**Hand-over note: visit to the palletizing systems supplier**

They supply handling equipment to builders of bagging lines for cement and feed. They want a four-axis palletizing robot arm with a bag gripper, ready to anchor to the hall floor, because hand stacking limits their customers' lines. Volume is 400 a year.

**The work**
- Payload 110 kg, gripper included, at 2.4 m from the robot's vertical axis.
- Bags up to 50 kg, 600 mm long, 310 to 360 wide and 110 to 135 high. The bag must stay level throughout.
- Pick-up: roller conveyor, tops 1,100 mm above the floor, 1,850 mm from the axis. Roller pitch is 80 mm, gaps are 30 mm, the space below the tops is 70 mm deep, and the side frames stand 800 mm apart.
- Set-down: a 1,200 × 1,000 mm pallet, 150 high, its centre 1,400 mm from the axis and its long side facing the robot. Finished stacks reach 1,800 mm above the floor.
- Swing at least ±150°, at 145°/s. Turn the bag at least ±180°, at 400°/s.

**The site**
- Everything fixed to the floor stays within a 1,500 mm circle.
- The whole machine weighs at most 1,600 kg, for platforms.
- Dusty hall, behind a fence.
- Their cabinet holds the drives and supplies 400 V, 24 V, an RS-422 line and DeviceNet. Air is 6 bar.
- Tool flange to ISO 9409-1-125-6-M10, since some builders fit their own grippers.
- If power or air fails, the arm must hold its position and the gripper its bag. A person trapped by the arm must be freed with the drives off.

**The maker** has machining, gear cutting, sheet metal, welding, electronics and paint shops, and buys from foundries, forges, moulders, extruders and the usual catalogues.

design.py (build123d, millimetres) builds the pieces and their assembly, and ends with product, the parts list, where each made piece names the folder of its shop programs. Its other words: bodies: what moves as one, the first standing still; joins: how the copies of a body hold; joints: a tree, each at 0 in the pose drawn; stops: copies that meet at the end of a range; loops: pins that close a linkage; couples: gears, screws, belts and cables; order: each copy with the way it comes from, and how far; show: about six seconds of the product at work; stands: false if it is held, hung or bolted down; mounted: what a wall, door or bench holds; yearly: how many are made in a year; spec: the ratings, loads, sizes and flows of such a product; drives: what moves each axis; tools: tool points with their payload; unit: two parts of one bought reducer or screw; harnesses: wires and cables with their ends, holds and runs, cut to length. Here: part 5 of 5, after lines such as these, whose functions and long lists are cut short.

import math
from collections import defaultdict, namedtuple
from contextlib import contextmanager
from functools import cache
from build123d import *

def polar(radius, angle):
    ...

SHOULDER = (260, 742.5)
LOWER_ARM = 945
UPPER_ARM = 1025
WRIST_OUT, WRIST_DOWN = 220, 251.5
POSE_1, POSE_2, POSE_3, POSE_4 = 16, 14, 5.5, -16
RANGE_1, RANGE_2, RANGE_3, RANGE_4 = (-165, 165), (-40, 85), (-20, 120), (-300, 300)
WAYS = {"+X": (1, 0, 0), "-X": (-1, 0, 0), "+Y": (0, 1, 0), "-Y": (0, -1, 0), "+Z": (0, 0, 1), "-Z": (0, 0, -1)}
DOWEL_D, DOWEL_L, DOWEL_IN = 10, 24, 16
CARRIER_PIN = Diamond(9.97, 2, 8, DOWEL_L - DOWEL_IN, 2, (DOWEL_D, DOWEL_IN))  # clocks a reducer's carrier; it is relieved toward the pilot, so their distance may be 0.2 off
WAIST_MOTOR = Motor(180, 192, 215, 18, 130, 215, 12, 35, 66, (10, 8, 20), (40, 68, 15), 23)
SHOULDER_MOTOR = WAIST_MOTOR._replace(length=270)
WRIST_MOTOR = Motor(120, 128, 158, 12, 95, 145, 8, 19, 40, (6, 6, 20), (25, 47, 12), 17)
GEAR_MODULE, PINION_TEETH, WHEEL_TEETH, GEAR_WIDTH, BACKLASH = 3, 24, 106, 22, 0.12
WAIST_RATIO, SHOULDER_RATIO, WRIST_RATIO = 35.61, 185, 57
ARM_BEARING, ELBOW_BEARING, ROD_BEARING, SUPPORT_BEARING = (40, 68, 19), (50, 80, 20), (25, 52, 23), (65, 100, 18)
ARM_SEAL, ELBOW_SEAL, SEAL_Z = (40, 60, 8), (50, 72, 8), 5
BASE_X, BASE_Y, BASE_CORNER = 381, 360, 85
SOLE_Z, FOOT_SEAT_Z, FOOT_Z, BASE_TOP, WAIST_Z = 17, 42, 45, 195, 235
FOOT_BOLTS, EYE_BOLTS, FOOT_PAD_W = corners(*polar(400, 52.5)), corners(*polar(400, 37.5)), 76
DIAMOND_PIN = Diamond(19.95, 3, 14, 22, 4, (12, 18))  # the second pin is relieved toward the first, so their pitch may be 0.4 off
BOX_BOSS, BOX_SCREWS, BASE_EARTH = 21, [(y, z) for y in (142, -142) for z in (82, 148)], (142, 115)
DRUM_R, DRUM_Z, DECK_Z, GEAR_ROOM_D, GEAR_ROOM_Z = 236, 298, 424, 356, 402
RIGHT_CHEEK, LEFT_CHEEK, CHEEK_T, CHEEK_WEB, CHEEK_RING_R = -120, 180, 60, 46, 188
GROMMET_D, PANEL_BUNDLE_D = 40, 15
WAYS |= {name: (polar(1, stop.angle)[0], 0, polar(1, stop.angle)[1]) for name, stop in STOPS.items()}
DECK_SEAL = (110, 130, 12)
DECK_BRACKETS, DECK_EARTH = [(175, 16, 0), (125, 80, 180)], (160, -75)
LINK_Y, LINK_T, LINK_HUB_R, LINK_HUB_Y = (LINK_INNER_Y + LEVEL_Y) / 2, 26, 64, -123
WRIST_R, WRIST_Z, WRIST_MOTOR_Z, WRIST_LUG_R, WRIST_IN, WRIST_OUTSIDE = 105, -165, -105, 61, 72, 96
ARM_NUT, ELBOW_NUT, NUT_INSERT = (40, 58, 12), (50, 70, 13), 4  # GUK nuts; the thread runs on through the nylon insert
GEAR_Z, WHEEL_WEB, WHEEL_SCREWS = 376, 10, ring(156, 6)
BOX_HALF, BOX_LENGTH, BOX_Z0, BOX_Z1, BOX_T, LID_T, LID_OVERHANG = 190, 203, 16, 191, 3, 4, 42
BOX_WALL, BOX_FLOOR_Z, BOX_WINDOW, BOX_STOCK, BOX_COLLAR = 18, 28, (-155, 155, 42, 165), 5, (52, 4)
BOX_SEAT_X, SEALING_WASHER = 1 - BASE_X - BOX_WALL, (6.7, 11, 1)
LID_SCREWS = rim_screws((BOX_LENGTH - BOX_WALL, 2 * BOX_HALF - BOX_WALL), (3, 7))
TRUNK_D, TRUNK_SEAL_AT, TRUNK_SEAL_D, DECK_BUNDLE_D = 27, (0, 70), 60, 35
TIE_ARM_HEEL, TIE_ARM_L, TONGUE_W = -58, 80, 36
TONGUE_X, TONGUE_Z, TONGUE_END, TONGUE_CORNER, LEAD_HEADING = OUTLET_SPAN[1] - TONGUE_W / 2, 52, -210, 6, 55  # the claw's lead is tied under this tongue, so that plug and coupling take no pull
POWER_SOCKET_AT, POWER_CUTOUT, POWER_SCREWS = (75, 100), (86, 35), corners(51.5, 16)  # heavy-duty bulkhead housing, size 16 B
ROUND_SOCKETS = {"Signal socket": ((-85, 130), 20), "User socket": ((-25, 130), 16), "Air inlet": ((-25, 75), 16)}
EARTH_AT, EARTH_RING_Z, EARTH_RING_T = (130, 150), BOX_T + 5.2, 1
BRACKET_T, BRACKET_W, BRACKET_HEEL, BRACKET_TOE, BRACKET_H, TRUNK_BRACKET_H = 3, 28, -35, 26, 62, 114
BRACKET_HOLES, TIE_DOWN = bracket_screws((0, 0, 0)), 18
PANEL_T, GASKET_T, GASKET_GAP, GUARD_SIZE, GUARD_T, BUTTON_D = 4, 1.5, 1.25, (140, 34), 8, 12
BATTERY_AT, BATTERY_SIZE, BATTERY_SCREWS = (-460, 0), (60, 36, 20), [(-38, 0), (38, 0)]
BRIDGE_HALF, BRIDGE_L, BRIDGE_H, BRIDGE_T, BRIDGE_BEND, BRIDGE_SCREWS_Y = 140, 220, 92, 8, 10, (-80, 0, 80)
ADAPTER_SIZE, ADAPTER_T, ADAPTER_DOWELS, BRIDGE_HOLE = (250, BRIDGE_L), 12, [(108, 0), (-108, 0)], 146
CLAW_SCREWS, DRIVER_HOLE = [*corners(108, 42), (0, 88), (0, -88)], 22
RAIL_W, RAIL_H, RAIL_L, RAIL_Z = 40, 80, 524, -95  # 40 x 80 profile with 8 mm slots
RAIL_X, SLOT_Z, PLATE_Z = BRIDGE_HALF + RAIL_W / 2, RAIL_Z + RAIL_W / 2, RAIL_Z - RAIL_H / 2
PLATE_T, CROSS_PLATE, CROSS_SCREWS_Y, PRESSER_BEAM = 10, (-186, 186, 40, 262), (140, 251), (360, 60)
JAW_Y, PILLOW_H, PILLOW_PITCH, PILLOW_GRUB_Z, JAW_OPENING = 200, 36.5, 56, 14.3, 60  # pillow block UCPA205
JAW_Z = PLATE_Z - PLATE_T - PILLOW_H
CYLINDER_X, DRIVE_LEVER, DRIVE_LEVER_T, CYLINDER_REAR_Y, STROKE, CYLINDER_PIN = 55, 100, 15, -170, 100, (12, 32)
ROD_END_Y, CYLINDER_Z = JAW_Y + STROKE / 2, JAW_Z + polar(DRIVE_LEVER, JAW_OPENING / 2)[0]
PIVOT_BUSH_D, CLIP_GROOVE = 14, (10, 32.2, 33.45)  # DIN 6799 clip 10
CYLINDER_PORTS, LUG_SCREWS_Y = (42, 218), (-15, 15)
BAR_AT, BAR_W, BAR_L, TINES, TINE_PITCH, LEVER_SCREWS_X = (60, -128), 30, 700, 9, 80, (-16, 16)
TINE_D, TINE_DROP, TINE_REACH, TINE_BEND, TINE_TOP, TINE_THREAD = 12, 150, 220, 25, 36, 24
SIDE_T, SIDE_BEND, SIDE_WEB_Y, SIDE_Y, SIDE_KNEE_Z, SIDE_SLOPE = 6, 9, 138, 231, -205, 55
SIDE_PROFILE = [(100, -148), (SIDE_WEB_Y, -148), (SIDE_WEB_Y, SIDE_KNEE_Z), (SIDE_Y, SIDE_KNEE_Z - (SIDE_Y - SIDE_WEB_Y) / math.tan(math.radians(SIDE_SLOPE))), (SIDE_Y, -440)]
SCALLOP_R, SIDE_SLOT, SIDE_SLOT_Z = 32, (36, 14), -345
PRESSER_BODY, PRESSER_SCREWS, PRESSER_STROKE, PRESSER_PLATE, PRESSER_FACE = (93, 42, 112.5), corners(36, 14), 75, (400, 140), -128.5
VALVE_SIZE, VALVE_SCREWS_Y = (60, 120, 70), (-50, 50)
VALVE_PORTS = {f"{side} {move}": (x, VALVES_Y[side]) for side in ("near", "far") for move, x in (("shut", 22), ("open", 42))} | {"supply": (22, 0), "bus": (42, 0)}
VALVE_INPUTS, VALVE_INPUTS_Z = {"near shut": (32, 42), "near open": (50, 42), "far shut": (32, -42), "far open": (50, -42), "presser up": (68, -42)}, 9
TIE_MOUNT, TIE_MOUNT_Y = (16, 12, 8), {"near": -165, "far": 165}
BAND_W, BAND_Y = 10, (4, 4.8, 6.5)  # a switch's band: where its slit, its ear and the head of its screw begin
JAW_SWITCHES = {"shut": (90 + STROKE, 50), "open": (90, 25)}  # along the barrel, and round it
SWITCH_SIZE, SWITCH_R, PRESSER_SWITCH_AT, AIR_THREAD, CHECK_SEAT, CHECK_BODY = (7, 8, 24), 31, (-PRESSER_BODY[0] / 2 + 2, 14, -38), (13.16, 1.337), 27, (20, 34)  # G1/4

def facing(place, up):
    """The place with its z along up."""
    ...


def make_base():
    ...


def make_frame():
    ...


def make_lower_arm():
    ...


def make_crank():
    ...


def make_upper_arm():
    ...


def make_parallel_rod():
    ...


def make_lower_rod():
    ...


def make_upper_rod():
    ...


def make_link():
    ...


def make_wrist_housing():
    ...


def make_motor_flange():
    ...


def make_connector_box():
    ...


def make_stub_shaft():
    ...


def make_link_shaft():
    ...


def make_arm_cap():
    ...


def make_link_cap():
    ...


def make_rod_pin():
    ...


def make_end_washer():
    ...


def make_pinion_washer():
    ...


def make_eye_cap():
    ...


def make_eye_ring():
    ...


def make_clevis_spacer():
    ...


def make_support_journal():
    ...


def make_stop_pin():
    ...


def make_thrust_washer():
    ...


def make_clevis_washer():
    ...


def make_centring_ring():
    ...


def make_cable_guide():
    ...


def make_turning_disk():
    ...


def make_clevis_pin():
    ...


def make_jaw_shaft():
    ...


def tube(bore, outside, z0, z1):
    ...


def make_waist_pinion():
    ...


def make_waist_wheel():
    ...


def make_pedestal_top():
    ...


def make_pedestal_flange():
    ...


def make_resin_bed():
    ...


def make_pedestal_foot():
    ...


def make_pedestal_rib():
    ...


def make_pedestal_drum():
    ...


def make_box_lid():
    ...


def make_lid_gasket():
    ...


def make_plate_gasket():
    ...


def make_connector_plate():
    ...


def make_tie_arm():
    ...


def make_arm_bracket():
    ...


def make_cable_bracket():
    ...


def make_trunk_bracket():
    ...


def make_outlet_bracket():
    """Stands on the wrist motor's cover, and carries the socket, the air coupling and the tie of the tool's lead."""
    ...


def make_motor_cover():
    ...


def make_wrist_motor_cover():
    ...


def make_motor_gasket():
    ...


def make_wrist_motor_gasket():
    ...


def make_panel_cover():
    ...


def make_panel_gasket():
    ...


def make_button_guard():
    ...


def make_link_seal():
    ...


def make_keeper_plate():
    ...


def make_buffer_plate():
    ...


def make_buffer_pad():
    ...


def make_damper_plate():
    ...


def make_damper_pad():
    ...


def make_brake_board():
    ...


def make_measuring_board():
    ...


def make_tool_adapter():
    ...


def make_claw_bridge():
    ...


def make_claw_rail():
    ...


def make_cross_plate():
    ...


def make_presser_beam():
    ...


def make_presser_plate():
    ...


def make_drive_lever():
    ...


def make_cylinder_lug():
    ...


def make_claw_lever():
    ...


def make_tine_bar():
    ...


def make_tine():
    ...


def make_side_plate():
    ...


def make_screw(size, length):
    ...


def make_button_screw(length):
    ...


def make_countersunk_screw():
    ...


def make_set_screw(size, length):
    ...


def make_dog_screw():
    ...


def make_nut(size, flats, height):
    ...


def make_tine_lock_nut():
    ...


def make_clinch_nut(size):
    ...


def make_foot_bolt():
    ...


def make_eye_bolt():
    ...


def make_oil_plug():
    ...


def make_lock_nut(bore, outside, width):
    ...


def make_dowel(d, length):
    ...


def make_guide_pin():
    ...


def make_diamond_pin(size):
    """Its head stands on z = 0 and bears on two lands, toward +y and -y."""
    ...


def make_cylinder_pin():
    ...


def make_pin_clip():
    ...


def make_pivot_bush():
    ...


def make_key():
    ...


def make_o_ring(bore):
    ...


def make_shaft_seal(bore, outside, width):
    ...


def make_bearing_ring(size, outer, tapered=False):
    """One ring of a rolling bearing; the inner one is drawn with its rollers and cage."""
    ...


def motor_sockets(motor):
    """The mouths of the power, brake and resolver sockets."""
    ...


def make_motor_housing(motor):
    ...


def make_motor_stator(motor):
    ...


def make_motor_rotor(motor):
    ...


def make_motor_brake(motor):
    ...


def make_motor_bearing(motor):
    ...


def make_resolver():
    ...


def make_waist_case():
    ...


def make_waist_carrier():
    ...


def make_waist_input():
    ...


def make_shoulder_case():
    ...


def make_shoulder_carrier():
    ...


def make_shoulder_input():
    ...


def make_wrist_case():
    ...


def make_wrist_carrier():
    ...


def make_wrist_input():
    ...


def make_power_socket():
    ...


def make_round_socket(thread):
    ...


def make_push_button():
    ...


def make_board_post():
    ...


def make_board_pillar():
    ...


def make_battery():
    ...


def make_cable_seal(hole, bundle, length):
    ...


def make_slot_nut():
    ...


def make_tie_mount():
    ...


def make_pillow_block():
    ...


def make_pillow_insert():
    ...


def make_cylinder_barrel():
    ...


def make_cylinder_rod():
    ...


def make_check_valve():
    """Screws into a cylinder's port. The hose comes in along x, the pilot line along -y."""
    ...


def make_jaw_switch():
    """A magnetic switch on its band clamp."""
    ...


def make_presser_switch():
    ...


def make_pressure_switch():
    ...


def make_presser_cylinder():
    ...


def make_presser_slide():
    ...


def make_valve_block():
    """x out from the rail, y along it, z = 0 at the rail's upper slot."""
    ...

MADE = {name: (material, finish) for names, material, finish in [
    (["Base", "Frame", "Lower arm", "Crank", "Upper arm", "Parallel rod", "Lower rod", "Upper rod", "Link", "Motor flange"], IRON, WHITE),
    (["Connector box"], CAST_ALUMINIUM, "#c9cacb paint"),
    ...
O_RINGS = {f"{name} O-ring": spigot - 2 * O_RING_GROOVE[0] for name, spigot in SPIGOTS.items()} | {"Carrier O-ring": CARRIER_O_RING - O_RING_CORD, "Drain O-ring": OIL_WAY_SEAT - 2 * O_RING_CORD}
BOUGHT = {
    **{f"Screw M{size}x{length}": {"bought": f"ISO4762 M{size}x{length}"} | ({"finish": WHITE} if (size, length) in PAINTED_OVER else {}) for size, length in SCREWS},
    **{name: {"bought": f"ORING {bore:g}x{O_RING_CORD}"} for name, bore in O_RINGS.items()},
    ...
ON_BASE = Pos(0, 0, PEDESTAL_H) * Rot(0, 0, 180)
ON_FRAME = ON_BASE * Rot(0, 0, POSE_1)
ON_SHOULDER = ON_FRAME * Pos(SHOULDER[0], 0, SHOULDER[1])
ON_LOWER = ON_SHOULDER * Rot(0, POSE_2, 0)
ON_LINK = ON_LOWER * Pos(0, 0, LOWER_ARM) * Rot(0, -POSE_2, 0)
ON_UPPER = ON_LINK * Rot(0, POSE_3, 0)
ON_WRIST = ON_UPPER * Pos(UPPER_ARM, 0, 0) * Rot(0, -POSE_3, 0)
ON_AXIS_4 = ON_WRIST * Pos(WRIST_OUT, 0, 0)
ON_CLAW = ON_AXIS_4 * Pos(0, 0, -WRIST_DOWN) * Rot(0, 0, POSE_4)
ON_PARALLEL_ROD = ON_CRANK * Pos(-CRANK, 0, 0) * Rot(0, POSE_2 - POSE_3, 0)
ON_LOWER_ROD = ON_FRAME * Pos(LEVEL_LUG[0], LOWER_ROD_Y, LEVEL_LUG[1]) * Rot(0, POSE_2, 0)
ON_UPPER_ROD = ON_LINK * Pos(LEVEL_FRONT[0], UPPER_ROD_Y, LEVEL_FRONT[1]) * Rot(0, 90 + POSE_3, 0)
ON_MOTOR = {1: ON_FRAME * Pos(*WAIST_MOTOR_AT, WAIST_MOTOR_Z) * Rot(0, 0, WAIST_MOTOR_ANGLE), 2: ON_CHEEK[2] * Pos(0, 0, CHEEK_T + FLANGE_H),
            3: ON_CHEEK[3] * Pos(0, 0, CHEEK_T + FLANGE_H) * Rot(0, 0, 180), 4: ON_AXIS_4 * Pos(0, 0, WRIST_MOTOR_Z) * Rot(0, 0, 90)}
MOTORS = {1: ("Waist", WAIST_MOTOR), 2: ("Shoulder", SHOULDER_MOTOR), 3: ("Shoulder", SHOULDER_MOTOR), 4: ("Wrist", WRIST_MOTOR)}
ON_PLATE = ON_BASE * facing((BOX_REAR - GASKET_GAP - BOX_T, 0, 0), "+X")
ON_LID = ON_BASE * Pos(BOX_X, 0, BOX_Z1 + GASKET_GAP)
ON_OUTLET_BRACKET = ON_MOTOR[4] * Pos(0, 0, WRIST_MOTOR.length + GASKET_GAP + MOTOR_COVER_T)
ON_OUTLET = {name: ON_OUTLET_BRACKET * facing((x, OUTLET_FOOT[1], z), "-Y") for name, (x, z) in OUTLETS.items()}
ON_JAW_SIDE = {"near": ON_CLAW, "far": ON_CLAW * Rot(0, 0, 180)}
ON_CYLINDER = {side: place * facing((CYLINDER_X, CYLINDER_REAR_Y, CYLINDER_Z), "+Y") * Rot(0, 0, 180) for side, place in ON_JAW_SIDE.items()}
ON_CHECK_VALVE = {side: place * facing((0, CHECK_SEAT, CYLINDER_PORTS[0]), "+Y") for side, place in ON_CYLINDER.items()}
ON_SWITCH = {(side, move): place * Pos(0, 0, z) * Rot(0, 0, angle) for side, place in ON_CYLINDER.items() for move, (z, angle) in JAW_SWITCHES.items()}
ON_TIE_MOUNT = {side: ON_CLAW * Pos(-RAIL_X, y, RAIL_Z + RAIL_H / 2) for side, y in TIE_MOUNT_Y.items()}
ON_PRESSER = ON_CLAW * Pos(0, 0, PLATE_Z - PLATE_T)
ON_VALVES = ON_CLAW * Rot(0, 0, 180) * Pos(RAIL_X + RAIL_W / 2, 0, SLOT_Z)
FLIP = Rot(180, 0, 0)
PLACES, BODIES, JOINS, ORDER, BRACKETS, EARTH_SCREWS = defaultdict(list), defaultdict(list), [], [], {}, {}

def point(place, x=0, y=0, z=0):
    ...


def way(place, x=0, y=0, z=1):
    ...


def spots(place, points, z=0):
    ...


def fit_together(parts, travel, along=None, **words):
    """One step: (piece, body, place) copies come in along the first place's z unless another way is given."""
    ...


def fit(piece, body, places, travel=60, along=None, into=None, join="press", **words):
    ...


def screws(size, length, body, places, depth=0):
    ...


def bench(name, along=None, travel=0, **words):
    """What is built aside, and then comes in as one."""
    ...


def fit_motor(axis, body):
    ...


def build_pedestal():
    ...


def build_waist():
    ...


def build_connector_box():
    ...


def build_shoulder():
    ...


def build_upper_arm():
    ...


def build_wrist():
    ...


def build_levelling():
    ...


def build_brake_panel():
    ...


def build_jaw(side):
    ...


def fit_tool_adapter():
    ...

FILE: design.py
def build_claw():
    down = way(ON_CLAW, z=-1)
    fit("Claw bridge", "claw", ON_CLAW)
    valve_nuts = [ON_VALVES * facing((0, y, 0), "+X") for y in VALVE_SCREWS_Y[::-1]]
    for end, inward in ((1, "-X"), (-1, "+X")):
        legs = [ON_CLAW * facing((end * BRIDGE_HALF, y, SLOT_Z), inward) for y in BRIDGE_SCREWS_Y]
        with bench("front rail" if end > 0 else "rear rail", way(ON_CLAW, end, 0, 0), 60):
            fit("Claw rail", "claw", ON_CLAW * facing((end * RAIL_X, 0, RAIL_Z), "-Y"))
            below = [ON_CLAW * facing((end * RAIL_X, y, PLATE_Z), "-Z") * Rot(0, 0, 90) for y in sorted([0, *CROSS_SCREWS_Y, *(-y for y in CROSS_SCREWS_Y)])]
            for place in [*legs, *below, *valve_nuts * (end < 0)]:
                fit("Slot nut", "claw", place, RAIL_L, way(ON_CLAW, 0, 1, 0))
        screws(8, 20, "claw", [place * Pos(0, 0, BRIDGE_T) for place in legs])
    fit_together([("Valve block", "claw", ON_VALVES), ("Pressure switch", "claw", ON_VALVES * facing((VALVE_SIZE[0] + 20, 0, 0), "+X"))], 60, way(ON_VALVES, 1, 0, 0))
    screws(8, 20, "claw", [place * Pos(0, 0, BRIDGE_T) for place in valve_nuts])
    fit("Tie mount", "claw", list(ON_TIE_MOUNT.values()), 20, into="Claw rail-2", join="snap")
    with bench("presser", down, 60):
        fit("Presser beam", "claw", ON_PRESSER)
        fit_together([("Presser cylinder", "claw", ON_PRESSER), ("Presser slide", "presser", ON_PRESSER), ("Presser switch", "claw", ON_PRESSER * Pos(PRESSER_SWITCH_AT))], 40, down)
        screws(6, 20, "claw", spots(ON_PRESSER, PRESSER_SCREWS, PLATE_T))
        fit("Presser plate", "presser", ON_PRESSER * Pos(0, 0, PRESSER_FACE) * FLIP)
        fit("Long button screw", "presser", spots(ON_PRESSER * Pos(0, 0, PRESSER_FACE) * FLIP, PRESSER_SCREWS, SIDE_T))
    screws(8, 22, "claw", spots(ON_PRESSER * FLIP, [(RAIL_X, 0), (-RAIL_X, 0)]))
    for side in ON_JAW_SIDE:
        build_jaw(side)
    for side, half in ON_JAW_SIDE.items():
        with bench(f"{side} cylinder", path=[way(half, 0, 0, 31), way(half, 35, 0, 0), way(half, 0, -600, 0)]):
            barrel, _, *switches = fit_together([("Cylinder barrel", f"{side} barrel", ON_CYLINDER[side]), ("Cylinder rod", f"{side} piston", ON_CYLINDER[side]),
                                                 *(("Jaw switch", f"{side} barrel", ON_SWITCH[side, move]) for move in JAW_SWITCHES)], 0)
            JOINS.extend([switch, barrel, "clamp"] for switch in switches)
            for move in JAW_SWITCHES:
                screws(3, 6, f"{side} barrel", ON_SWITCH[side, move] * facing((SWITCH_R, BAND_Y[2], 0), "+Y"))
            fit("Check valve", f"{side} barrel", ON_CHECK_VALVE[side])
        for body, y in ((f"{side} barrel", CYLINDER_REAR_Y), (f"{side} piston", ROD_END_Y)):
            head = half * facing((CYLINDER_X + CYLINDER_PIN[1] / 2, y, CYLINDER_Z), "-X")
            clip = head * Pos(0, 0, CLIP_GROOVE[1]) * Rot(0, 0, 90)
            pin = fit("Cylinder pin", body, head, 45, way(head, z=-1))
            fit("Pin clip", body, clip, 30, way(clip, -1, 0, 0), pin, "snap")


build_pedestal()
with bench("robot", way(ON_BASE), 100):
    build_waist()
    build_connector_box()
    fit_motor(1, "frame")
    build_shoulder()
    build_upper_arm()
    build_wrist()
    build_levelling()
for piece, height in (("Foot washer", FOOT_SEAT_Z), ("Foot bolt", FOOT_SEAT_Z + 4)):
    for x, y in FOOT_BOLTS:
        fit(piece, "base", ON_BASE * Pos(x, y, height), path=[way(ON_BASE, z=80), way(ON_BASE, 2 * x, 2 * y, 0)])
fit_tool_adapter()
with bench("claw", way(ON_CLAW, z=-1), 80):
    build_claw()
screws(8, 20, "claw", [place * FLIP for place in spots(ON_CLAW, CLAW_SCREWS, -ADAPTER_T - BRIDGE_T)])
build_brake_panel()
fit("Lid gasket", "base", ON_LID * Pos(0, 0, -GASKET_GAP))
fit("Box lid", "base", ON_LID)
fit("Long button screw", "base", spots(ON_LID, LID_SCREWS, LID_T))

# ================================================================ wiring
# The controller stands in a cabinet of its own; the robot's harness ends at the connector plate.
#   Motor power  400 V three-phase from one drive a motor: 11.3 A rated for axis 1, 13.3 A for axes 2 and 3 (33 A at peak torque) and 3.8 A for axis 4.
#                The windings give 370 V at the axes' top speeds. Power socket 1-16. Inside the iron of base and waist the cores are loose, fine-stranded wires;
#                from the deck on, each motor has a screened four-core cable, its screen on the frame's earth screw and on the plug's shell.
#   Brakes       24 V 2.8 A from the brake contactor, and 24 V 0.7 A for the release buttons: power socket 17-19, the brake board, a two-core cable and a plug for each motor.
#                The board clamps each coil at 34 V, so that its brake closes within 50 ms.
#                In a power cut, a 24 V hand battery with its own button takes the place of the brake's plug at the motor.
#   Measuring    24 V 0.1 A and RS-422 on the signal socket; 7.2 V from the battery only while that is off. An eight-core cable a motor gives each resolver winding
#                and the thermistor a twisted pair; its screen runs from the motor plug's shell to the board's screen rail, which two pillars earth to the box.
#   Claw         24 V 0.2 A for node and sensors, 24 V 0.4 A for the six coils and DeviceNet on the user socket; air at 6 bar through the inlet; both part at the wrist's outlets.
#                The terminal reports each jaw shut or open, the presser up, and air over 5.5 bar; the controller lifts only with both jaws shut and the air up.
#                Unpowered, each valve stays where it is; without air or with a lost hose, the check valve on each cylinder keeps its jaw shut.
#   Fuses        in the cabinet for each rail; the release buttons, the measuring board and the battery have their own.
#   Stop         either channel of the cabinet's stop circuit drops the drive and brake contactors, and the springs apply all four brakes.
LINK_NETS = ["+24V", "TX_P", "RX_P", "GND", "TX_N", "RX_N"]
BRAKE_NETS = ["BRAKE_24V", "RELEASE_24V", *(f"BRAKE{axis}" for axis in MOTORS), *["BRAKE_0V"] * 6]
COLOURS = ["white", "brown", "green", "yellow", "grey", "pink", "blue", "red"]
TOOL_NETS = ["USER_24V", "USER_0V", "VALVE_24V", "VALVE_0V", "CAN_H", "CAN_L"]
BRANCH_D, ARM_BUNDLE_D, CLAW_BUNDLE_D = 25, 18, 15
MOTOR_AMPS, MOTOR_MM2 = {1: 11.3, 2: 13.3, 3: 13.3, 4: 3.8}, {1: 4, 2: 4, 3: 4, 4: 0.75}


def resolver_nets(axis):
    """Board pin and net, in the order of the cable's cores, which are twisted two by two."""
    return {1: "EXC_P", 6: "EXC_N", 2: f"SIN{axis}_P", 7: f"SIN{axis}_N", 3: f"COS{axis}_P", 8: f"COS{axis}_N", 4: f"PTC{axis}", 9: "GND"}


def end(on, by, place, **words):
    """A cable's end that leaves along the place's z."""
    return {"on": on, "by": by, "at": point(place), "out": way(place), "row": way(place, 1, 0, 0), **words}


def tie(name, bundle, height=BRACKET_H, behind=False, **words):
    (copy, place), stand_off = BRACKETS[name], -bundle / 2 if behind else BRACKET_T + bundle / 2
    return {name: {"tie": copy, "at": point(place, 0, BRACKET_HEEL + stand_off, height - TIE_DOWN), "along": way(place, 1, 0, 0), **words}}


def led(place, *points):
    return [point(place, *p) for p in points]


def motor_ends(axis):
    (kind, motor), place = MOTORS[axis], ON_MOTOR[axis]
    housing = f"{kind} motor housing-{2 if axis == 3 else 1}"
    return {f"{name}{axis}": end(housing, plug, place * facing(socket, "-Y"), keyed="axis number on a sleeve")
            for name, plug, socket in zip(("motor", "brake", "resolver"), (f"M{motor.plug}", "M8 3", "M12 12"), motor_sockets(motor))}


def motor_cores(axis):
    """Net, pin of the power socket, pin at the motor, colour and amps."""
    phases = [[f"{phase}{axis}", str(4 * axis - 4 + k), str(k), colour, MOTOR_AMPS[axis]] for k, (phase, colour) in enumerate(zip("UVW", ("brown", "black", "grey")), 1)]
    return [*phases, ["PE", str(4 * axis), "4", "green-yellow", 0]]


def waist_wires(axis):
    return [[net, f"power.{pin}", f"jackets.{pin}", f"{MOTOR_MM2[axis]} mm2 flex 600 V {colour}", amps] for net, pin, _, colour, amps in motor_cores(axis)]


def motor_cables(axis):
    pairs = [[net, str(pin), str(k), COLOURS[k - 1], 0.03] for k, (pin, net) in enumerate(resolver_nets(axis).items(), 1)]
    return [{"kind": f"4x{MOTOR_MM2[axis]} screened robot cable 600 V", "from": "jackets", "to": f"motor{axis}", "cores": [*motor_cores(axis), ["PE", "17", "shell", "screen", 0]]},
            {"kind": "2x0.5 robot cable", "from": "brakes", "to": f"brake{axis}",
             "cores": [[f"BRAKE{axis}", str(axis + 2), "1", "brown", 0.7], ["BRAKE_0V", str(axis + 8), "3", "blue", 0.7]]},
            {"kind": "8x0.14 screened twisted-pair robot cable", "from": f"input{axis}", "to": f"resolver{axis}", "cores": [*pairs, ["SCREEN", "10", "shell", "screen", 0]]}]


def tool_lines(plug, far_plug, fitting, far_fitting):
    pairs = [[net, str(k), str(k), COLOURS[k - 1], 0.4 if "VALVE" in net else 0.2] for k, net in enumerate(TOOL_NETS, 1)]
    return [{"kind": "6x0.25 screened twisted-pair robot cable", "from": plug, "to": far_plug, "cores": [*pairs, ["SCREEN", "shell", "shell", "screen", 0]]},
            {"kind": "black PU hose 8x6", "d": 8, "from": fitting, "to": far_fitting}]


def socket_back(name):
    return ON_PLATE * Pos(*ROUND_SOCKETS[name][0], 16)


def valve_port(name, by="fitting"):
    return end("Valve block-1", by, ON_VALVES * Pos(*VALVE_PORTS[name], 20))


def of_side(piece, side):
    return f"{piece}-{list(ON_JAW_SIDE).index(side) + 1}"


def rod_port(side, up):
    return end(of_side("Cylinder barrel", side), "fitting", ON_CYLINDER[side] * facing((0, 37, CYLINDER_PORTS[1] + 7 * WAYS[up][2]), up))


def check_port(side, pilot_line=False):
    return end(of_side("Check valve", side), "fitting", ON_CHECK_VALVE[side] * (facing((0, -16, 22), "-Y") if pilot_line else facing((22, 0, 16), "+X")))


def hose(name, start, finish, length, *points, size=(6, 4)):
    return {"name": name, "after": "Pin clip-4", "ends": {"start": start, "port": finish}, "runs": [["start", length, *led(ON_CLAW, *points), "port"]],
            "cables": [{"kind": f"black PU hose {size[0]}x{size[1]}", "d": size[0], "from": "start", "to": "port"}]}


def sensor_input(name):
    x, y = VALVE_INPUTS[name]
    return {f"{name} input": end("Valve block-1", "M8 3", ON_VALVES * facing((x, y, VALVE_INPUTS_Z), "+Y" if y > 0 else "-Y"), keyed="its name on a sleeve")}


def sensor_cable(name):
    cores = (("USER_24V", "1", "brown"), ("USER_0V", "3", "blue"), (name.upper().replace(" ", "_"), "4", "black"))
    return {"kind": "3x0.14 robot cable", "from": name, "to": f"{name} input", "cores": [[net, pin, pin, colour, 0.02] for net, pin, colour in cores]}


def jaw_sensors(side, lengths, *points):
    """The leads of a cylinder's two switches; they are tied to the rear rail on their way to the valve terminal."""
    ends, runs = {}, []
    for move, length in zip(JAW_SWITCHES, lengths):
        name, switch = f"{side} {move}", f"Jaw switch-{list(ON_SWITCH).index((side, move)) + 1}"
        ends |= {name: end(switch, "lead", ON_SWITCH[side, move] * facing((SWITCH_R + 1, 0, -SWITCH_SIZE[2] / 2), "-Z")), **sensor_input(name)}
        runs += [[name, length, *led(ON_CLAW, *points), "rail"], ["rail", 95 + VALVE_INPUTS[name][0], f"{name} input"]]
    return {"name": f"{side.title()} jaw sensors", "after": "Pin clip-4", "ends": ends, "runs": runs, "cables": [sensor_cable(f"{side} {move}") for move in JAW_SWITCHES],
            "holds": {"rail": {"tie": of_side("Tie mount", side), "at": point(ON_TIE_MOUNT[side], z=TIE_MOUNT[2] + 3), "along": way(ON_CLAW, -1, 0, 0)}}}


HARNESSES = [
    {"name": "Robot harness", "after": "Eye cap-4",
     "ends": {"power": end("Connector plate-1", "heavy-duty", ON_PLATE * Pos(*POWER_SOCKET_AT, 22), drawn="Power socket-1", amps=40),
              "user": end("Connector plate-1", "M12 8", socket_back("User socket"), drawn="User socket-1"),
              "air": end("Air inlet-1", "fitting", socket_back("Air inlet")),
              "earth": end("Earth nut-1", "ring M6", ON_PLATE * facing((*EARTH_AT, EARTH_RING_Z), "-X"), row=way(ON_PLATE)),
              "casting": end(EARTH_SCREWS["base"], "ring M6", ON_BASE * facing((BOX_SEAT_X - SEALING_WASHER[2], *BASE_EARTH), "-Y"), row=way(ON_BASE, -1, 0, 0)),
              "screens": end(EARTH_SCREWS["frame"], "ring M6", ON_FRAME * facing((*DECK_EARTH, DECK_Z), "-X"), row=way(ON_FRAME)),
              "jackets": {"by": "strip", "body": "frame", "at": point(BRACKETS["deck"][1], -30, BRACKET_HEEL + BRACKET_T + DECK_BUNDLE_D / 2, TRUNK_BRACKET_H - TIE_DOWN), "along": way(ON_FRAME, 1, 0, 0)},
              "brakes": {"board": "Brake board-1", "ref": "J1", "fitted_in_place": True},
              **{f"input{axis}": {"board": "Measuring board-1", "ref": f"J{axis + 2}", "keyed": "axis number on a sleeve", "fitted_in_place": True} for axis in MOTORS},
              **{name: words for axis in MOTORS for name, words in motor_ends(axis).items()},
              "tool": end("Outlet bracket-1", "M12 8", ON_OUTLET["User socket"] * FLIP * Pos(0, 0, 16), drawn="User socket-2"),
              "tool air": end("Air inlet-2", "fitting", ON_OUTLET["Air inlet"] * FLIP * Pos(0, 0, 16))},
     "holds": {"base": {"tie": "Tie arm-1", "at": point(ON_BASE, TIE_ARM_L - TIE_DOWN - BASE_X, *TRUNK_SEAL_AT), "along": way(ON_BASE, 1, 0, 0)},
               **tie("deck", DECK_BUNDLE_D, TRUNK_BRACKET_H), **tie("cheek", BRANCH_D),
               **{name: tie(name, ARM_BUNDLE_D)[name] for name in ("lower foot", "lower middle", "upper root", "upper tip", "wrist")},
               "breakout2": {"body": "frame", "at": point(ON_FRAME, 275, -415, 475), "along": way(ON_FRAME, 0, -1, 0)},
               "breakout3": {"body": "frame", "at": point(ON_FRAME, 190, 485, 475), "along": way(ON_FRAME, 0.5, 0.85, 0.15)},
               "seal": {"by": "Trunk seal-1", "at": point(ON_BASE, -BASE_X - BOX_WALL / 2, *TRUNK_SEAL_AT), "along": way(ON_BASE, 1, 0, 0)}},
     "runs": [["power", 195, "seal"], ["user", 205, "seal"], ["air", 195, "seal"], *([f"input{axis}", 270 - 20 * axis, "seal"] for axis in MOTORS), ["seal", 71, "base"],
              ["power", 120, *led(ON_PLATE, (70, 135, 45)), "earth"], ["power", 215, "casting"],
              # The trunk stays above the base's sole, its wires loose. The upright stretch and its two bends take 260 degrees a metre; the cables bear 330, the motors' wires 820.
              ["base", 815, *led(ON_BASE, (-200, 0, 58), (-70, 0, 60), (0, 0, 150), (-5, 0, 420), (45, 5, 510)), "jackets", 30, "deck"], ["jackets", 200, "screens"],
              {"via": ["deck", 285, *led(ON_FRAME, (232, 40, 495), (232, 120, 457), (232, 190, 457)), "brakes"], "cover": "braid"},
              {"via": ["deck", 350, *led(ON_FRAME, (235, -5, 522), (275, 45, 500), (235, 98, 468)), "cheek"], "cover": "braid"},
              *(["cheek", length, *led(ON_FRAME, (50, 150, 475), (35, 225, 490), (x, 285, 570)), name] for name, length, x in (("motor1", 455, 70), ("brake1", 405, 65), ("resolver1", 385, 60))),
              {"via": ["deck", 500, *led(ON_FRAME, (265, -55, 505), (280, -143, 485), (280, -330, 475)), "breakout2"], "cover": "sleeve"},
              {"via": ["cheek", 550, *led(ON_FRAME, (45, 125, 470), (30, 235, 470), (100, 350, 465)), "breakout3"], "cover": "sleeve"},
              *([f"breakout{axis}", length, f"{name}{axis}"] for axis in (2, 3) for name, length in (("motor", 170), ("brake", 205))),
              ["deck", 655, *led(ON_FRAME, (223, -55, 505), (238, -143, 485), (238, -400, 480), (238, -505, 520)), "resolver2"],
              ["cheek", 720, *led(ON_FRAME, (55, 130, 470), (48, 235, 470), (110, 350, 465), (252, 520, 480)), "resolver3"],
              {"via": ["deck", 640, *led(ON_FRAME, (290, 0, 560)), *led(ON_LOWER, (85, 10, -40), (60, 25, 150)), "lower foot", 75, "lower middle",
                       930, *led(ON_LOWER, (72, 25, 600), (70, 5, 800)), *led(ON_UPPER, (70, 0, 10), (85, 0, 105), (155, 0, 155), (235, 5, 110)), "upper root", 485, "upper tip",
                       560, *led(ON_UPPER, (900, 0, 20), (1025, 0, 5)), *led(ON_WRIST, (80, 0, -40)), "wrist"], "cover": "braid"},
              *(["wrist", length, *led(ON_WRIST, (230, 115, -45), (340, 125, -5), (400, 70, 20)), name] for name, length in (("motor4", 450), ("brake4", 480), ("resolver4", 490))),
              *(["wrist", length, *led(ON_WRIST, (170, y, -20), (185, y, 65)), name] for name, length, y in (("tool", 265, 80), ("tool air", 290, 105)))],
     "wires": [["PE", "power.21", "earth.1", "4 mm2 green-yellow"], ["PE", "power.22", "casting.1", "4 mm2 green-yellow"],
               *(wire for axis in MOTORS for wire in waist_wires(axis)), ["PE", "jackets.17", "screens.1", "6 mm2 flex green-yellow"]],
     "cables": [*(cable for axis in MOTORS for cable in motor_cables(axis)),
                {"kind": "3x0.75 robot cable", "from": "power", "to": "brakes",
                 "cores": [["BRAKE_24V", "17", "1", "brown", 2.8], ["RELEASE_24V", "18", "2", "black", 0.7], ["BRAKE_0V", "19", "7", "blue", 2.8]]},
                *tool_lines("user", "tool", "air", "tool air")]},
    {"name": "Claw lead",
     "ends": {"outlet": end("User socket-2", "M12 8", ON_OUTLET["User socket"] * Pos(0, 0, 20)), "coupling": end("Air inlet-2", "fitting", ON_OUTLET["Air inlet"] * Pos(0, 0, 20)),
              "valves": valve_port("bus", "M12 8"), "supply": valve_port("supply")},
     "holds": {"tongue": {"tie": "Outlet bracket-1", "at": point(ON_OUTLET_BRACKET, TONGUE_X, TONGUE_END + TIE_DOWN, TONGUE_Z - CLAW_BUNDLE_D / 2), "along": way(ON_WRIST, *polar(1, LEAD_HEADING), 0)},
               **tie("claw", CLAW_BUNDLE_D), **tie("claw rear", CLAW_BUNDLE_D, behind=True)},
     "runs": [["outlet", 95, "tongue"], ["coupling", 123, "tongue"], {"via": ["tongue", 1150, *led(ON_WRIST, (465, 240, 80), (450, 410, -30), (450, 440, -170), (450, 210, -205)), "claw"], "cover": "spiral"},
              ["claw", 210, "claw rear"], ["claw rear", 240, "valves"], ["claw rear", 240, "supply"]],
     "cables": tool_lines("outlet", "valves", "coupling", "supply")},
    {"name": "Measuring link", "after": "Eye cap-4",
     "ends": {"signal": end("Connector plate-1", "M17", socket_back("Signal socket"), drawn="Signal socket-1"), "link": {"board": "Measuring board-1", "ref": "J1"}},
     "runs": [{"via": ["signal", 165, "link"], "cover": "twisted"}],
     "wires": [[net, f"signal.{k}", f"link.{k}", f"AWG24 {COLOURS[k - 1]}", 0.1] for k, net in enumerate(LINK_NETS, 1)]},
    {"name": "Battery lead", "after": "Eye cap-4",
     "ends": {"pack": end("Battery-1", "lead", ON_BASE * Pos(BATTERY_AT[0] - 22, BATTERY_AT[1], BOX_FLOOR_Z + BATTERY_SIZE[2])), "backup": {"board": "Measuring board-1", "ref": "BT1"}},
     "runs": [["pack", 100, "backup"]],
     "wires": [["VBAT", "pack.1", "backup.1", "AWG24 red", 0.05], ["GND", "pack.2", "backup.2", "AWG24 black", 0.05]]},
    # Each jaw has a valve of its own. Air to shut it passes the check valve on the cylinder, which only the pressure to open it lifts.
    hose("Near jaw shut", valve_port("near shut"), check_port("near"), 350, (-190, -90, 5), (-110, -130, -25)),
    hose("Near jaw open", valve_port("near open"), rod_port("near", "+Z"), 560, (-215, -10, 45), (-200, 100, 30), (-90, 185, -5), (30, 150, -40)),
    hose("Far jaw shut", valve_port("far shut"), check_port("far"), 430, (-195, 90, 5), (-100, 190, -25), (10, 200, -40), (35, 150, -50)),
    hose("Far jaw open", valve_port("far open"), rod_port("far", "+Z"), 450, (-245, 10, 25), (-225, -110, 20), (-120, -190, -10), (-60, -140, -40)),
    *(hose(f"{side.title()} jaw pilot", rod_port(side, "-Z"), check_port(side, pilot_line=True), 158, size=(4, 2.5)) for side in ON_JAW_SIDE),
    *(hose(f"Presser {name}", end("Valve block-1", "fitting", ON_VALVES * facing((x, 0, 17 - VALVE_SIZE[2]), "-Z")),
           end("Presser cylinder-1", "fitting", ON_PRESSER * facing((-PRESSER_BODY[0] / 2, 0, z), "-X")), length)
      for name, x, z, length in (("down", 22, -28, 185), ("up", 42, -76, 230))),
    jaw_sensors("near", (365, 265), (-15, -165, -50)),
    jaw_sensors("far", (310, 215), (-55, 168, -52)),
    {"name": "Presser sensor", "after": "Pin clip-4",
     "ends": {"presser up": end("Presser switch-1", "lead", ON_PRESSER * Pos(PRESSER_SWITCH_AT) * facing((-2, 0, 4), "-X")), **sensor_input("presser up")},
     "runs": [["presser up", 330, *led(ON_CLAW, (-160, 25, -175), (-245, 110, -135)), "presser up input"]], "cables": [sensor_cable("presser up")]},
]


def copies(name, piece):
    return [place * piece for place in PLACES[name]]


if __name__ == "__main__":
    assembly = Compound(children=[
        *copies("Base", make_base()),  # Base
        *copies("Frame", make_frame()),  # Frame
        *copies("Lower arm", make_lower_arm()),  # Lower arm
        *copies("Crank", make_crank()),  # Crank
        *copies("Upper arm", make_upper_arm()),  # Upper arm
        *copies("Parallel rod", make_parallel_rod()),  # Parallel rod
        *copies("Lower rod", make_lower_rod()),  # Lower rod
        *copies("Upper rod", make_upper_rod()),  # Upper rod
        *copies("Link", make_link()),  # Link
        *copies("Motor flange", make_motor_flange()),  # Motor flange
        *copies("Connector box", make_connector_box()),  # Connector box
        *copies("Wrist housing", make_wrist_housing()),  # Wrist housing
        *copies("Claw lever", make_claw_lever()),  # Claw lever
        *copies("Arm cap", make_arm_cap()),  # Arm cap
        *copies("Link cap", make_link_cap()),  # Link cap
        *copies("Eye cap", make_eye_cap()),  # Eye cap
        *copies("Motor cover", make_motor_cover()),  # Motor cover
        *copies("Wrist motor cover", make_wrist_motor_cover()),  # Wrist motor cover
        *copies("Stub shaft", make_stub_shaft()),  # Stub shaft
        *copies("Link shaft", make_link_shaft()),  # Link shaft
        *copies("Rod pin", make_rod_pin()),  # Rod pin
        *copies("Clevis pin", make_clevis_pin()),  # Clevis pin
        *copies("Support journal", make_support_journal()),  # Support journal
        *copies("Stop pin", make_stop_pin()),  # Stop pin
        *copies("Turning disk", make_turning_disk()),  # Turning disk
        *copies("Waist pinion", make_waist_pinion()),  # Waist pinion
        *copies("Waist wheel", make_waist_wheel()),  # Waist wheel
        *copies("End washer", make_end_washer()),  # End washer
        *copies("Pinion washer", make_pinion_washer()),  # Pinion washer
        *copies("Eye ring", make_eye_ring()),  # Eye ring
        *copies("Centring ring", make_centring_ring()),  # Centring ring
        *copies("Clevis spacer", make_clevis_spacer()),  # Clevis spacer
        *copies("Buffer plate", make_buffer_plate()),  # Buffer plate
        *copies("Damper plate", make_damper_plate()),  # Damper plate
        *copies("Keeper plate", make_keeper_plate()),  # Keeper plate
        *copies("Cylinder lug", make_cylinder_lug()),  # Cylinder lug
        *copies("Pedestal foot", make_pedestal_foot()),  # Pedestal foot
        *copies("Pedestal drum", make_pedestal_drum()),  # Pedestal drum
        *copies("Pedestal top", make_pedestal_top()),  # Pedestal top
        *copies("Pedestal flange", make_pedestal_flange()),  # Pedestal flange
        *copies("Pedestal rib", make_pedestal_rib()),  # Pedestal rib
        *copies("Drive lever", make_drive_lever()),  # Drive lever
        *copies("Jaw shaft", make_jaw_shaft()),  # Jaw shaft
        *copies("Panel cover", make_panel_cover()),  # Panel cover
        *copies("Claw bridge", make_claw_bridge()),  # Claw bridge
        *copies("Box lid", make_box_lid()),  # Box lid
        *copies("Connector plate", make_connector_plate()),  # Connector plate
        *copies("Arm bracket", make_arm_bracket()),  # Arm bracket
        *copies("Cable bracket", make_cable_bracket()),  # Cable bracket
        *copies("Trunk bracket", make_trunk_bracket()),  # Trunk bracket
        *copies("Tie arm", make_tie_arm()),  # Tie arm
        *copies("Outlet bracket", make_outlet_bracket()),  # Outlet bracket
        *copies("Damper pad", make_damper_pad()),  # Damper pad
        *copies("Buffer pad", make_buffer_pad()),  # Buffer pad
        *copies("Panel gasket", make_panel_gasket()),  # Panel gasket
        *copies("Lid gasket", make_lid_gasket()),  # Lid gasket
        *copies("Plate gasket", make_plate_gasket()),  # Plate gasket
        *copies("Motor gasket", make_motor_gasket()),  # Motor gasket
        *copies("Wrist motor gasket", make_wrist_motor_gasket()),  # Wrist motor gasket
        *copies("Cable guide", make_cable_guide()),  # Cable guide
        *copies("Button guard", make_button_guard()),  # Button guard
        *copies("Thrust washer", make_thrust_washer()),  # Thrust washer
        *copies("Clevis washer", make_clevis_washer()),  # Clevis washer
        *copies("Claw rail", make_claw_rail()),  # Claw rail
        *copies("Tool adapter", make_tool_adapter()),  # Tool adapter
        *copies("Cross plate", make_cross_plate()),  # Cross plate
        *copies("Presser beam", make_presser_beam()),  # Presser beam
        *copies("Tine bar", make_tine_bar()),  # Tine bar
        *copies("Side plate", make_side_plate()),  # Side plate
        *copies("Presser plate", make_presser_plate()),  # Presser plate
        *copies("Tine", make_tine()),  # Tine
        *copies("Link seal", make_link_seal()),  # Link seal
        *copies("Brake board", make_brake_board()),  # Brake board
        *copies("Measuring board", make_measuring_board()),  # Measuring board
        *copies("Screw M3x6", make_screw(3, 6)),  # Screw M3x6
        *copies("Screw M3x20", make_screw(3, 20)),  # Screw M3x20
        *copies("Screw M4x10", make_screw(4, 10)),  # Screw M4x10
        *copies("Screw M5x12", make_screw(5, 12)),  # Screw M5x12
        *copies("Screw M5x16", make_screw(5, 16)),  # Screw M5x16
        *copies("Screw M5x25", make_screw(5, 25)),  # Screw M5x25
        *copies("Screw M6x16", make_screw(6, 16)),  # Screw M6x16
        *copies("Screw M6x20", make_screw(6, 20)),  # Screw M6x20
        *copies("Screw M6x30", make_screw(6, 30)),  # Screw M6x30
        *copies("Screw M8x20", make_screw(8, 20)),  # Screw M8x20
        *copies("Screw M8x22", make_screw(8, 22)),  # Screw M8x22
        *copies("Screw M8x25", make_screw(8, 25)),  # Screw M8x25
        *copies("Screw M8x30", make_screw(8, 30)),  # Screw M8x30
        *copies("Screw M8x40", make_screw(8, 40)),  # Screw M8x40
        *copies("Screw M10x20", make_screw(10, 20)),  # Screw M10x20
        *copies("Screw M10x30", make_screw(10, 30)),  # Screw M10x30
        *copies("Screw M10x40", make_screw(10, 40)),  # Screw M10x40
        *copies("Screw M10x90", make_screw(10, 90)),  # Screw M10x90
        *copies("Screw M12x25", make_screw(12, 25)),  # Screw M12x25
        *copies("Screw M12x35", make_screw(12, 35)),  # Screw M12x35
        *copies("Screw M12x40", make_screw(12, 40)),  # Screw M12x40
        *copies("Screw M12x50", make_screw(12, 50)),  # Screw M12x50
        *copies("Screw M12x70", make_screw(12, 70)),  # Screw M12x70
        *copies("Screw M12x90", make_screw(12, 90)),  # Screw M12x90
        *copies("Screw M12x110", make_screw(12, 110)),  # Screw M12x110
        *copies("Screw M16x55", make_screw(16, 55)),  # Screw M16x55
        *copies("Screw M16x120", make_screw(16, 120)),  # Screw M16x120
        *copies("Waist O-ring", make_o_ring(O_RINGS["Waist O-ring"])),  # Waist O-ring
        *copies("Shoulder O-ring", make_o_ring(O_RINGS["Shoulder O-ring"])),  # Shoulder O-ring
        *copies("Wrist O-ring", make_o_ring(O_RINGS["Wrist O-ring"])),  # Wrist O-ring
        *copies("Motor O-ring", make_o_ring(O_RINGS["Motor O-ring"])),  # Motor O-ring
        *copies("Wrist motor O-ring", make_o_ring(O_RINGS["Wrist motor O-ring"])),  # Wrist motor O-ring
        *copies("Carrier O-ring", make_o_ring(O_RINGS["Carrier O-ring"])),  # Carrier O-ring
        *copies("Drain O-ring", make_o_ring(O_RINGS["Drain O-ring"])),  # Drain O-ring
        *copies("Button screw", make_button_screw(12)),  # Button screw
        *copies("Foot bolt", make_foot_bolt()),  # Foot bolt
        *copies("Foot washer", tube(25, 44, 0, 4)),  # Foot washer
        *copies("Set screw M6", make_set_screw(6, 6)),  # Set screw M6
        *copies("Clinch nut M4", make_clinch_nut(4)),  # Clinch nut M4
        *copies("Clinch nut M6", make_clinch_nut(6)),  # Clinch nut M6
        *copies("Guide washer", tube(6.4, 12, 0, 1.6)),  # Guide washer
        *copies("Tine screw", make_dog_screw()),  # Tine screw
        *copies("Guide pin", make_guide_pin()),  # Guide pin
        *copies("Diamond pin", make_diamond_pin(DIAMOND_PIN)),  # Diamond pin
        *copies("Carrier diamond pin", make_diamond_pin(CARRIER_PIN)),  # Carrier diamond pin
        *copies("Resin bed", make_resin_bed()),  # Resin bed
        *copies("Sealing washer", tube(*SEALING_WASHER[:2], 0, SEALING_WASHER[2])),  # Sealing washer
        *copies("Tine lock nut", make_tine_lock_nut()),  # Tine lock nut
        *copies("Earth nut", make_nut(6, 10, 5.2)),  # Earth nut
        *copies("Dowel", make_dowel(DOWEL_D, DOWEL_L)),  # Dowel
        *copies("Long button screw", make_button_screw(16)),  # Long button screw
        *copies("Countersunk screw", make_countersunk_screw()),  # Countersunk screw
        *copies("Pin clip", make_pin_clip()),  # Pin clip
        *copies("Cylinder pin", make_cylinder_pin()),  # Cylinder pin
        *copies("Pivot bush", make_pivot_bush()),  # Pivot bush
        *copies("Waist motor stator", make_motor_stator(WAIST_MOTOR)),  # Waist motor stator
        *copies("Waist motor rotor", make_motor_rotor(WAIST_MOTOR)),  # Waist motor rotor
        *copies("Waist motor brake", make_motor_brake(WAIST_MOTOR)),  # Waist motor brake
        *copies("Waist motor resolver", make_resolver()),  # Waist motor resolver
        *copies("Waist motor bearing", make_motor_bearing(WAIST_MOTOR)),  # Waist motor bearing
        *copies("Waist motor housing", make_motor_housing(WAIST_MOTOR)),  # Waist motor housing
        *copies("Shoulder motor stator", make_motor_stator(SHOULDER_MOTOR)),  # Shoulder motor stator
        *copies("Shoulder motor rotor", make_motor_rotor(SHOULDER_MOTOR)),  # Shoulder motor rotor
        *copies("Shoulder motor brake", make_motor_brake(SHOULDER_MOTOR)),  # Shoulder motor brake
        *copies("Shoulder motor resolver", make_resolver()),  # Shoulder motor resolver
        *copies("Shoulder motor bearing", make_motor_bearing(SHOULDER_MOTOR)),  # Shoulder motor bearing
        *copies("Shoulder motor housing", make_motor_housing(SHOULDER_MOTOR)),  # Shoulder motor housing
        *copies("Wrist motor stator", make_motor_stator(WRIST_MOTOR)),  # Wrist motor stator
        *copies("Wrist motor rotor", make_motor_rotor(WRIST_MOTOR)),  # Wrist motor rotor
        *copies("Wrist motor brake", make_motor_brake(WRIST_MOTOR)),  # Wrist motor brake
        *copies("Wrist motor resolver", make_resolver()),  # Wrist motor resolver
        *copies("Wrist motor bearing", make_motor_bearing(WRIST_MOTOR)),  # Wrist motor bearing
        *copies("Wrist motor housing", make_motor_housing(WRIST_MOTOR)),  # Wrist motor housing
        *copies("Waist case", make_waist_case()),  # Waist case
        *copies("Waist carrier", make_waist_carrier()),  # Waist carrier
        *copies("Waist input", make_waist_input()),  # Waist input
        *copies("Shoulder case", make_shoulder_case()),  # Shoulder case
        *copies("Shoulder carrier", make_shoulder_carrier()),  # Shoulder carrier
        *copies("Shoulder input", make_shoulder_input()),  # Shoulder input
        *copies("Wrist case", make_wrist_case()),  # Wrist case
        *copies("Wrist input", make_wrist_input()),  # Wrist input
        *copies("Wrist carrier", make_wrist_carrier()),  # Wrist carrier
        *copies("Arm bearing inner", make_bearing_ring(ARM_BEARING, outer=False, tapered=True)),  # Arm bearing inner
        *copies("Arm bearing outer", make_bearing_ring(ARM_BEARING, outer=True, tapered=True)),  # Arm bearing outer
        *copies("Elbow bearing inner", make_bearing_ring(ELBOW_BEARING, outer=False, tapered=True)),  # Elbow bearing inner
        *copies("Elbow bearing outer", make_bearing_ring(ELBOW_BEARING, outer=True, tapered=True)),  # Elbow bearing outer
        *copies("Rod bearing inner", make_bearing_ring(ROD_BEARING, outer=False)),  # Rod bearing inner
        *copies("Rod bearing outer", make_bearing_ring(ROD_BEARING, outer=True)),  # Rod bearing outer
        *copies("Support bearing inner", make_bearing_ring(SUPPORT_BEARING, outer=False)),  # Support bearing inner
        *copies("Support bearing outer", make_bearing_ring(SUPPORT_BEARING, outer=True)),  # Support bearing outer
        *copies("Arm seal", make_shaft_seal(*ARM_SEAL)),  # Arm seal
        *copies("Elbow seal", make_shaft_seal(*ELBOW_SEAL)),  # Elbow seal
        *copies("Deck seal", make_shaft_seal(*DECK_SEAL)),  # Deck seal
        *copies("Arm lock nut", make_lock_nut(*ARM_NUT)),  # Arm lock nut
        *copies("Elbow lock nut", make_lock_nut(*ELBOW_NUT)),  # Elbow lock nut
        *copies("Drain plug", make_set_screw(12, 10)),  # Drain plug
        *copies("Oil plug", make_oil_plug()),  # Oil plug
        *copies("Eye bolt", make_eye_bolt()),  # Eye bolt
        *copies("Key", make_key()),  # Key
        *copies("Slot nut", make_slot_nut()),  # Slot nut
        *copies("Tie mount", make_tie_mount()),  # Tie mount
        *copies("Power socket", make_power_socket()),  # Power socket
        *copies("Signal socket", make_round_socket(20)),  # Signal socket
        *copies("User socket", make_round_socket(16)),  # User socket
        *copies("Air inlet", make_round_socket(16)),  # Air inlet
        *copies("Panel nut M20", make_nut(20, 24, 4)),  # Panel nut M20
        *copies("Panel nut M16", make_nut(16, 19, 4)),  # Panel nut M16
        *copies("Button nut", make_nut(BUTTON_D, 14, 3)),  # Button nut
        *copies("Push button", make_push_button()),  # Push button
        *copies("Board post", make_board_post()),  # Board post
        *copies("Board pillar", make_board_pillar()),  # Board pillar
        *copies("Battery", make_battery()),  # Battery
        *copies("Grommet", make_cable_seal(GROMMET_D, PANEL_BUNDLE_D, 12)),  # Grommet
        *copies("Trunk seal", make_cable_seal(TRUNK_SEAL_D, TRUNK_D, BOX_WALL)),  # Trunk seal
        *copies("Pillow insert", make_pillow_insert()),  # Pillow insert
        *copies("Pillow block", make_pillow_block()),  # Pillow block
        *copies("Cylinder barrel", make_cylinder_barrel()),  # Cylinder barrel
        *copies("Cylinder rod", make_cylinder_rod()),  # Cylinder rod
        *copies("Presser cylinder", make_presser_cylinder()),  # Presser cylinder

        *copies("Presser slide", make_presser_slide()),  # Presser slide
        *copies("Valve block", make_valve_block()),  # Valve block
        *copies("Check valve", make_check_valve()),  # Check valve
        *copies("Jaw switch", make_jaw_switch()),  # Jaw switch
        *copies("Presser switch", make_presser_switch()),  # Presser switch
        *copies("Pressure switch", make_pressure_switch()),  # Pressure switch
    ])


def hinge(name, on, moves, place, axis=(0, 1, 0), **words):
    return {"name": name, "type": "hinge", "on": on, "moves": moves, "at": point(place), "axis": way(place, *axis), **words}


def pin(first, second, place, axis=(0, 1, 0)):
    return {"between": [first, second], "at": point(place), "axis": way(place, *axis)}


def about(limits, pose):
    return [limit - pose for limit in limits]


def reach(radius, height, swing, turn):
    """The axis values that put the flange at this radius and height over the robot's feet."""
    x, z = radius - WRIST_OUT - SHOULDER[0], height + WRIST_DOWN - SHOULDER[1]
    span, rise = math.hypot(x, z), math.degrees(math.atan2(z, x))
    lower, upper = (math.degrees(math.acos((span ** 2 + a ** 2 - b ** 2) / (2 * span * a))) for a, b in ((LOWER_ARM, UPPER_ARM), (UPPER_ARM, LOWER_ARM)))
    return {"axis 1": swing - POSE_1, "axis 2": round(90 - rise - lower - POSE_2, 1), "axis 3": round(upper - rise - POSE_3, 1), "axis 4": turn - POSE_4}


UP, ALONG_BAG = (0, 0, 1), (1, 0, 0)
OPEN, SHUT = {"near cylinder": -STROKE, "far cylinder": -STROKE, "presser": 0}, {"near cylinder": 0, "far cylinder": 0}
product = {
    "name": "Four-axis palletizing robot with bag claw",
    "yearly": 400,
    "pieces": {name: {"folder": name.lower().replace(" ", "_"), "material": material, "finish": finish} for name, (material, finish) in MADE.items()} | BOUGHT,
    "bodies": dict(BODIES),
    "joins": JOINS,
    "joints": [
        hinge("axis 1", "base", "frame", ON_FRAME * Pos(0, 0, DRUM_Z), UP, range=about(RANGE_1, POSE_1)),
        hinge("axis 2", "frame", "lower arm", ON_SHOULDER * Pos(0, RIGHT_CHEEK, 0), range=about(RANGE_2, POSE_2), after={"axis 3": sum(RANGE_2) / 2 - POSE_3}),
        hinge("axis 3", "frame", "crank", ON_SHOULDER * Pos(0, LEFT_CHEEK, 0), range=about(RANGE_3, POSE_3), after={"axis 2": sum(RANGE_3) / 2 - POSE_2}),
        hinge("elbow", "lower arm", "upper arm", ON_UPPER),
        hinge("wrist pivot", "upper arm", "wrist", ON_WRIST),
        hinge("axis 4", "wrist", "claw", ON_AXIS_4 * Pos(0, 0, WRIST_Z), UP, range=about(RANGE_4, POSE_4)),
        hinge("crank pin", "crank", "parallel rod", ON_PARALLEL_ROD),
        hinge("link pivot", "upper arm", "link", ON_LINK * Pos(0, LINK_Y, 0)),
        hinge("lower rod pivot", "frame", "lower rod", ON_LOWER_ROD),
        hinge("upper rod pivot", "link", "upper rod", ON_UPPER_ROD),
        hinge("waist wheel", "frame", "waist wheel", ON_FRAME * Pos(0, 0, GEAR_Z), UP),
        *[hinge(f"rotor {axis}", "wrist" if axis == 4 else "frame", f"rotor {axis}", place, UP) for axis, place in ON_MOTOR.items()],
        *[joint for side, half in ON_JAW_SIDE.items() for joint in (
            hinge(f"{side} trunnion", "claw", f"{side} barrel", ON_CYLINDER[side], ALONG_BAG),
            hinge(f"{side} cylinder", f"{side} barrel", f"{side} piston", ON_CYLINDER[side], UP, type="slide", range=[-STROKE, 0]),
            hinge(f"{side} jaw", "claw", f"{side} jaw", half * Pos(0, JAW_Y, JAW_Z), ALONG_BAG))],
        hinge("presser", "claw", "presser", ON_PRESSER * FLIP, UP, type="slide", range=[0, PRESSER_STROKE]),
    ],
    "loops": [
        pin("parallel rod", "upper arm", ON_PARALLEL_ROD * Pos(0, 0, LOWER_ARM)),
        pin("lower rod", "link", ON_LOWER_ROD * Pos(0, 0, LOWER_ARM)),
        pin("upper rod", "wrist", ON_UPPER_ROD * Pos(0, 0, UPPER_ARM)),
        *[pin(f"{side} piston", f"{side} jaw", half * Pos(CYLINDER_X, ROD_END_Y, CYLINDER_Z), ALONG_BAG) for side, half in ON_JAW_SIDE.items()],
    ],
    # Axes 1 to 3 end in software; about a degree beyond each end lies a damper.
    "stops": [
        *[{"joint": f"{side} cylinder", "at": end, "between": [f"Cylinder rod-{k}", f"Cylinder barrel-{k}"]} for k, side in enumerate(ON_JAW_SIDE, 1) for end in (-STROKE, 0)],
        *[{"joint": "presser", "at": end, "between": ["Presser slide-1", "Presser cylinder-1"]} for end in (0, PRESSER_STROKE)],
    ],
    "couples": [
        {"follows": "waist wheel", "drive": "axis 1", "ratio": -WAIST_RATIO, "between": ["Waist input-1", "Waist carrier-1"], "unit": True},
        {"follows": "rotor 1", "drive": "waist wheel", "ratio": -WHEEL_TEETH / PINION_TEETH, "between": ["Waist pinion-1", "Waist wheel-1"]},
        {"follows": "rotor 2", "drive": "axis 2", "ratio": -SHOULDER_RATIO, "between": ["Shoulder input-1", "Shoulder carrier-1"], "unit": True},
        {"follows": "rotor 3", "drive": "axis 3", "ratio": SHOULDER_RATIO, "between": ["Shoulder input-2", "Shoulder carrier-2"], "unit": True},
        {"follows": "rotor 4", "drive": "axis 4", "ratio": WRIST_RATIO, "between": ["Wrist input-1", "Wrist carrier-1"], "unit": True},
    ],
    # Rated torque is the lesser of the reducer's rating and motor x ratio x 0.8; the cylinders work at 6 bar.
    "drives": [
        {"joint": "axis 1", "by": ["Waist motor stator-1", "Waist motor rotor-1"], "rated": 2260, "peak": 6700, "speed": 145, "brake": True},
        {"joint": "axis 2", "by": ["Shoulder motor stator-1", "Shoulder motor rotor-1"], "rated": 3136, "peak": 7840, "speed": 110, "brake": True},
        {"joint": "axis 3", "by": ["Shoulder motor stator-2", "Shoulder motor rotor-2"], "rated": 3136, "peak": 7840, "speed": 120, "brake": True},
        {"joint": "axis 4", "by": ["Wrist motor stator-1", "Wrist motor rotor-1"], "rated": 270, "peak": 820, "speed": 400, "brake": True},
        *[{"joint": f"{side} cylinder", "by": [f"Cylinder barrel-{k}", f"Cylinder rod-{k}"], "rated": 980, "peak": 1170, "speed": 400} for k, side in enumerate(ON_JAW_SIDE, 1)],
        {"joint": "presser", "by": ["Presser cylinder-1", "Presser slide-1"], "rated": 220, "peak": 290, "speed": 300},
    ],
    "tools": [{"on": "Turning disk-1", "at": point(ON_CLAW), "payload_kg": 110}],
    "harnesses": HARNESSES,
    "order": ORDER,
    "show": [
        {"move": reach(1850, 560, POSE_1, POSE_4) | OPEN, "seconds": 1},
        {"move": SHUT | {"presser": PRESSER_STROKE}, "seconds": 0.5},
        {"move": reach(1500, 1250, 50, 40), "seconds": 0.9},
        {"move": reach(1950, 1050, 110, 160), "seconds": 0.9},
        {"move": reach(2050, 350, 110, 160), "seconds": 0.8},
        {"move": OPEN, "seconds": 0.5},
        {"move": reach(1800, 1100, 105, 150), "seconds": 0.7},
        {"move": {f"axis {axis}": 0 for axis in MOTORS} | SHUT, "seconds": 1.2},
    ],
    "stands": False,
    "mounted": ["Pedestal foot-1"],  # by eight M24 floor anchors
    # It works behind a cell's fence. Gear rooms, motors, bearings, connector box and brake panel are sealed.
    "spec": {
        "grams": 1370000,  # 925 kg of robot; the pedestal's 400 kg and the claw's 45 kg are estimates
        "volts": 400,
        "work": [{"drive": "near cylinder", "by": "fluid", "out": "near jaw", "travel": JAW_OPENING, "newtons": 72000, "rated": 980}],
        "loads": [{"on": "Tine-5", "newtons": 85, "way": [0, 0, -1], "at": point(ON_CLAW, 0, JAW_Y + BAR_AT[0] - TINE_REACH, JAW_Z + BAR_AT[1] - TINE_DROP)},
                  {"on": "Side plate-1", "newtons": 590, "way": way(ON_CLAW, 0, 1, 0), "at": point(ON_CLAW, 0, SIDE_PROFILE[-1][0], SIDE_SLOT_Z - SIDE_SLOT[0])}],
    },
}
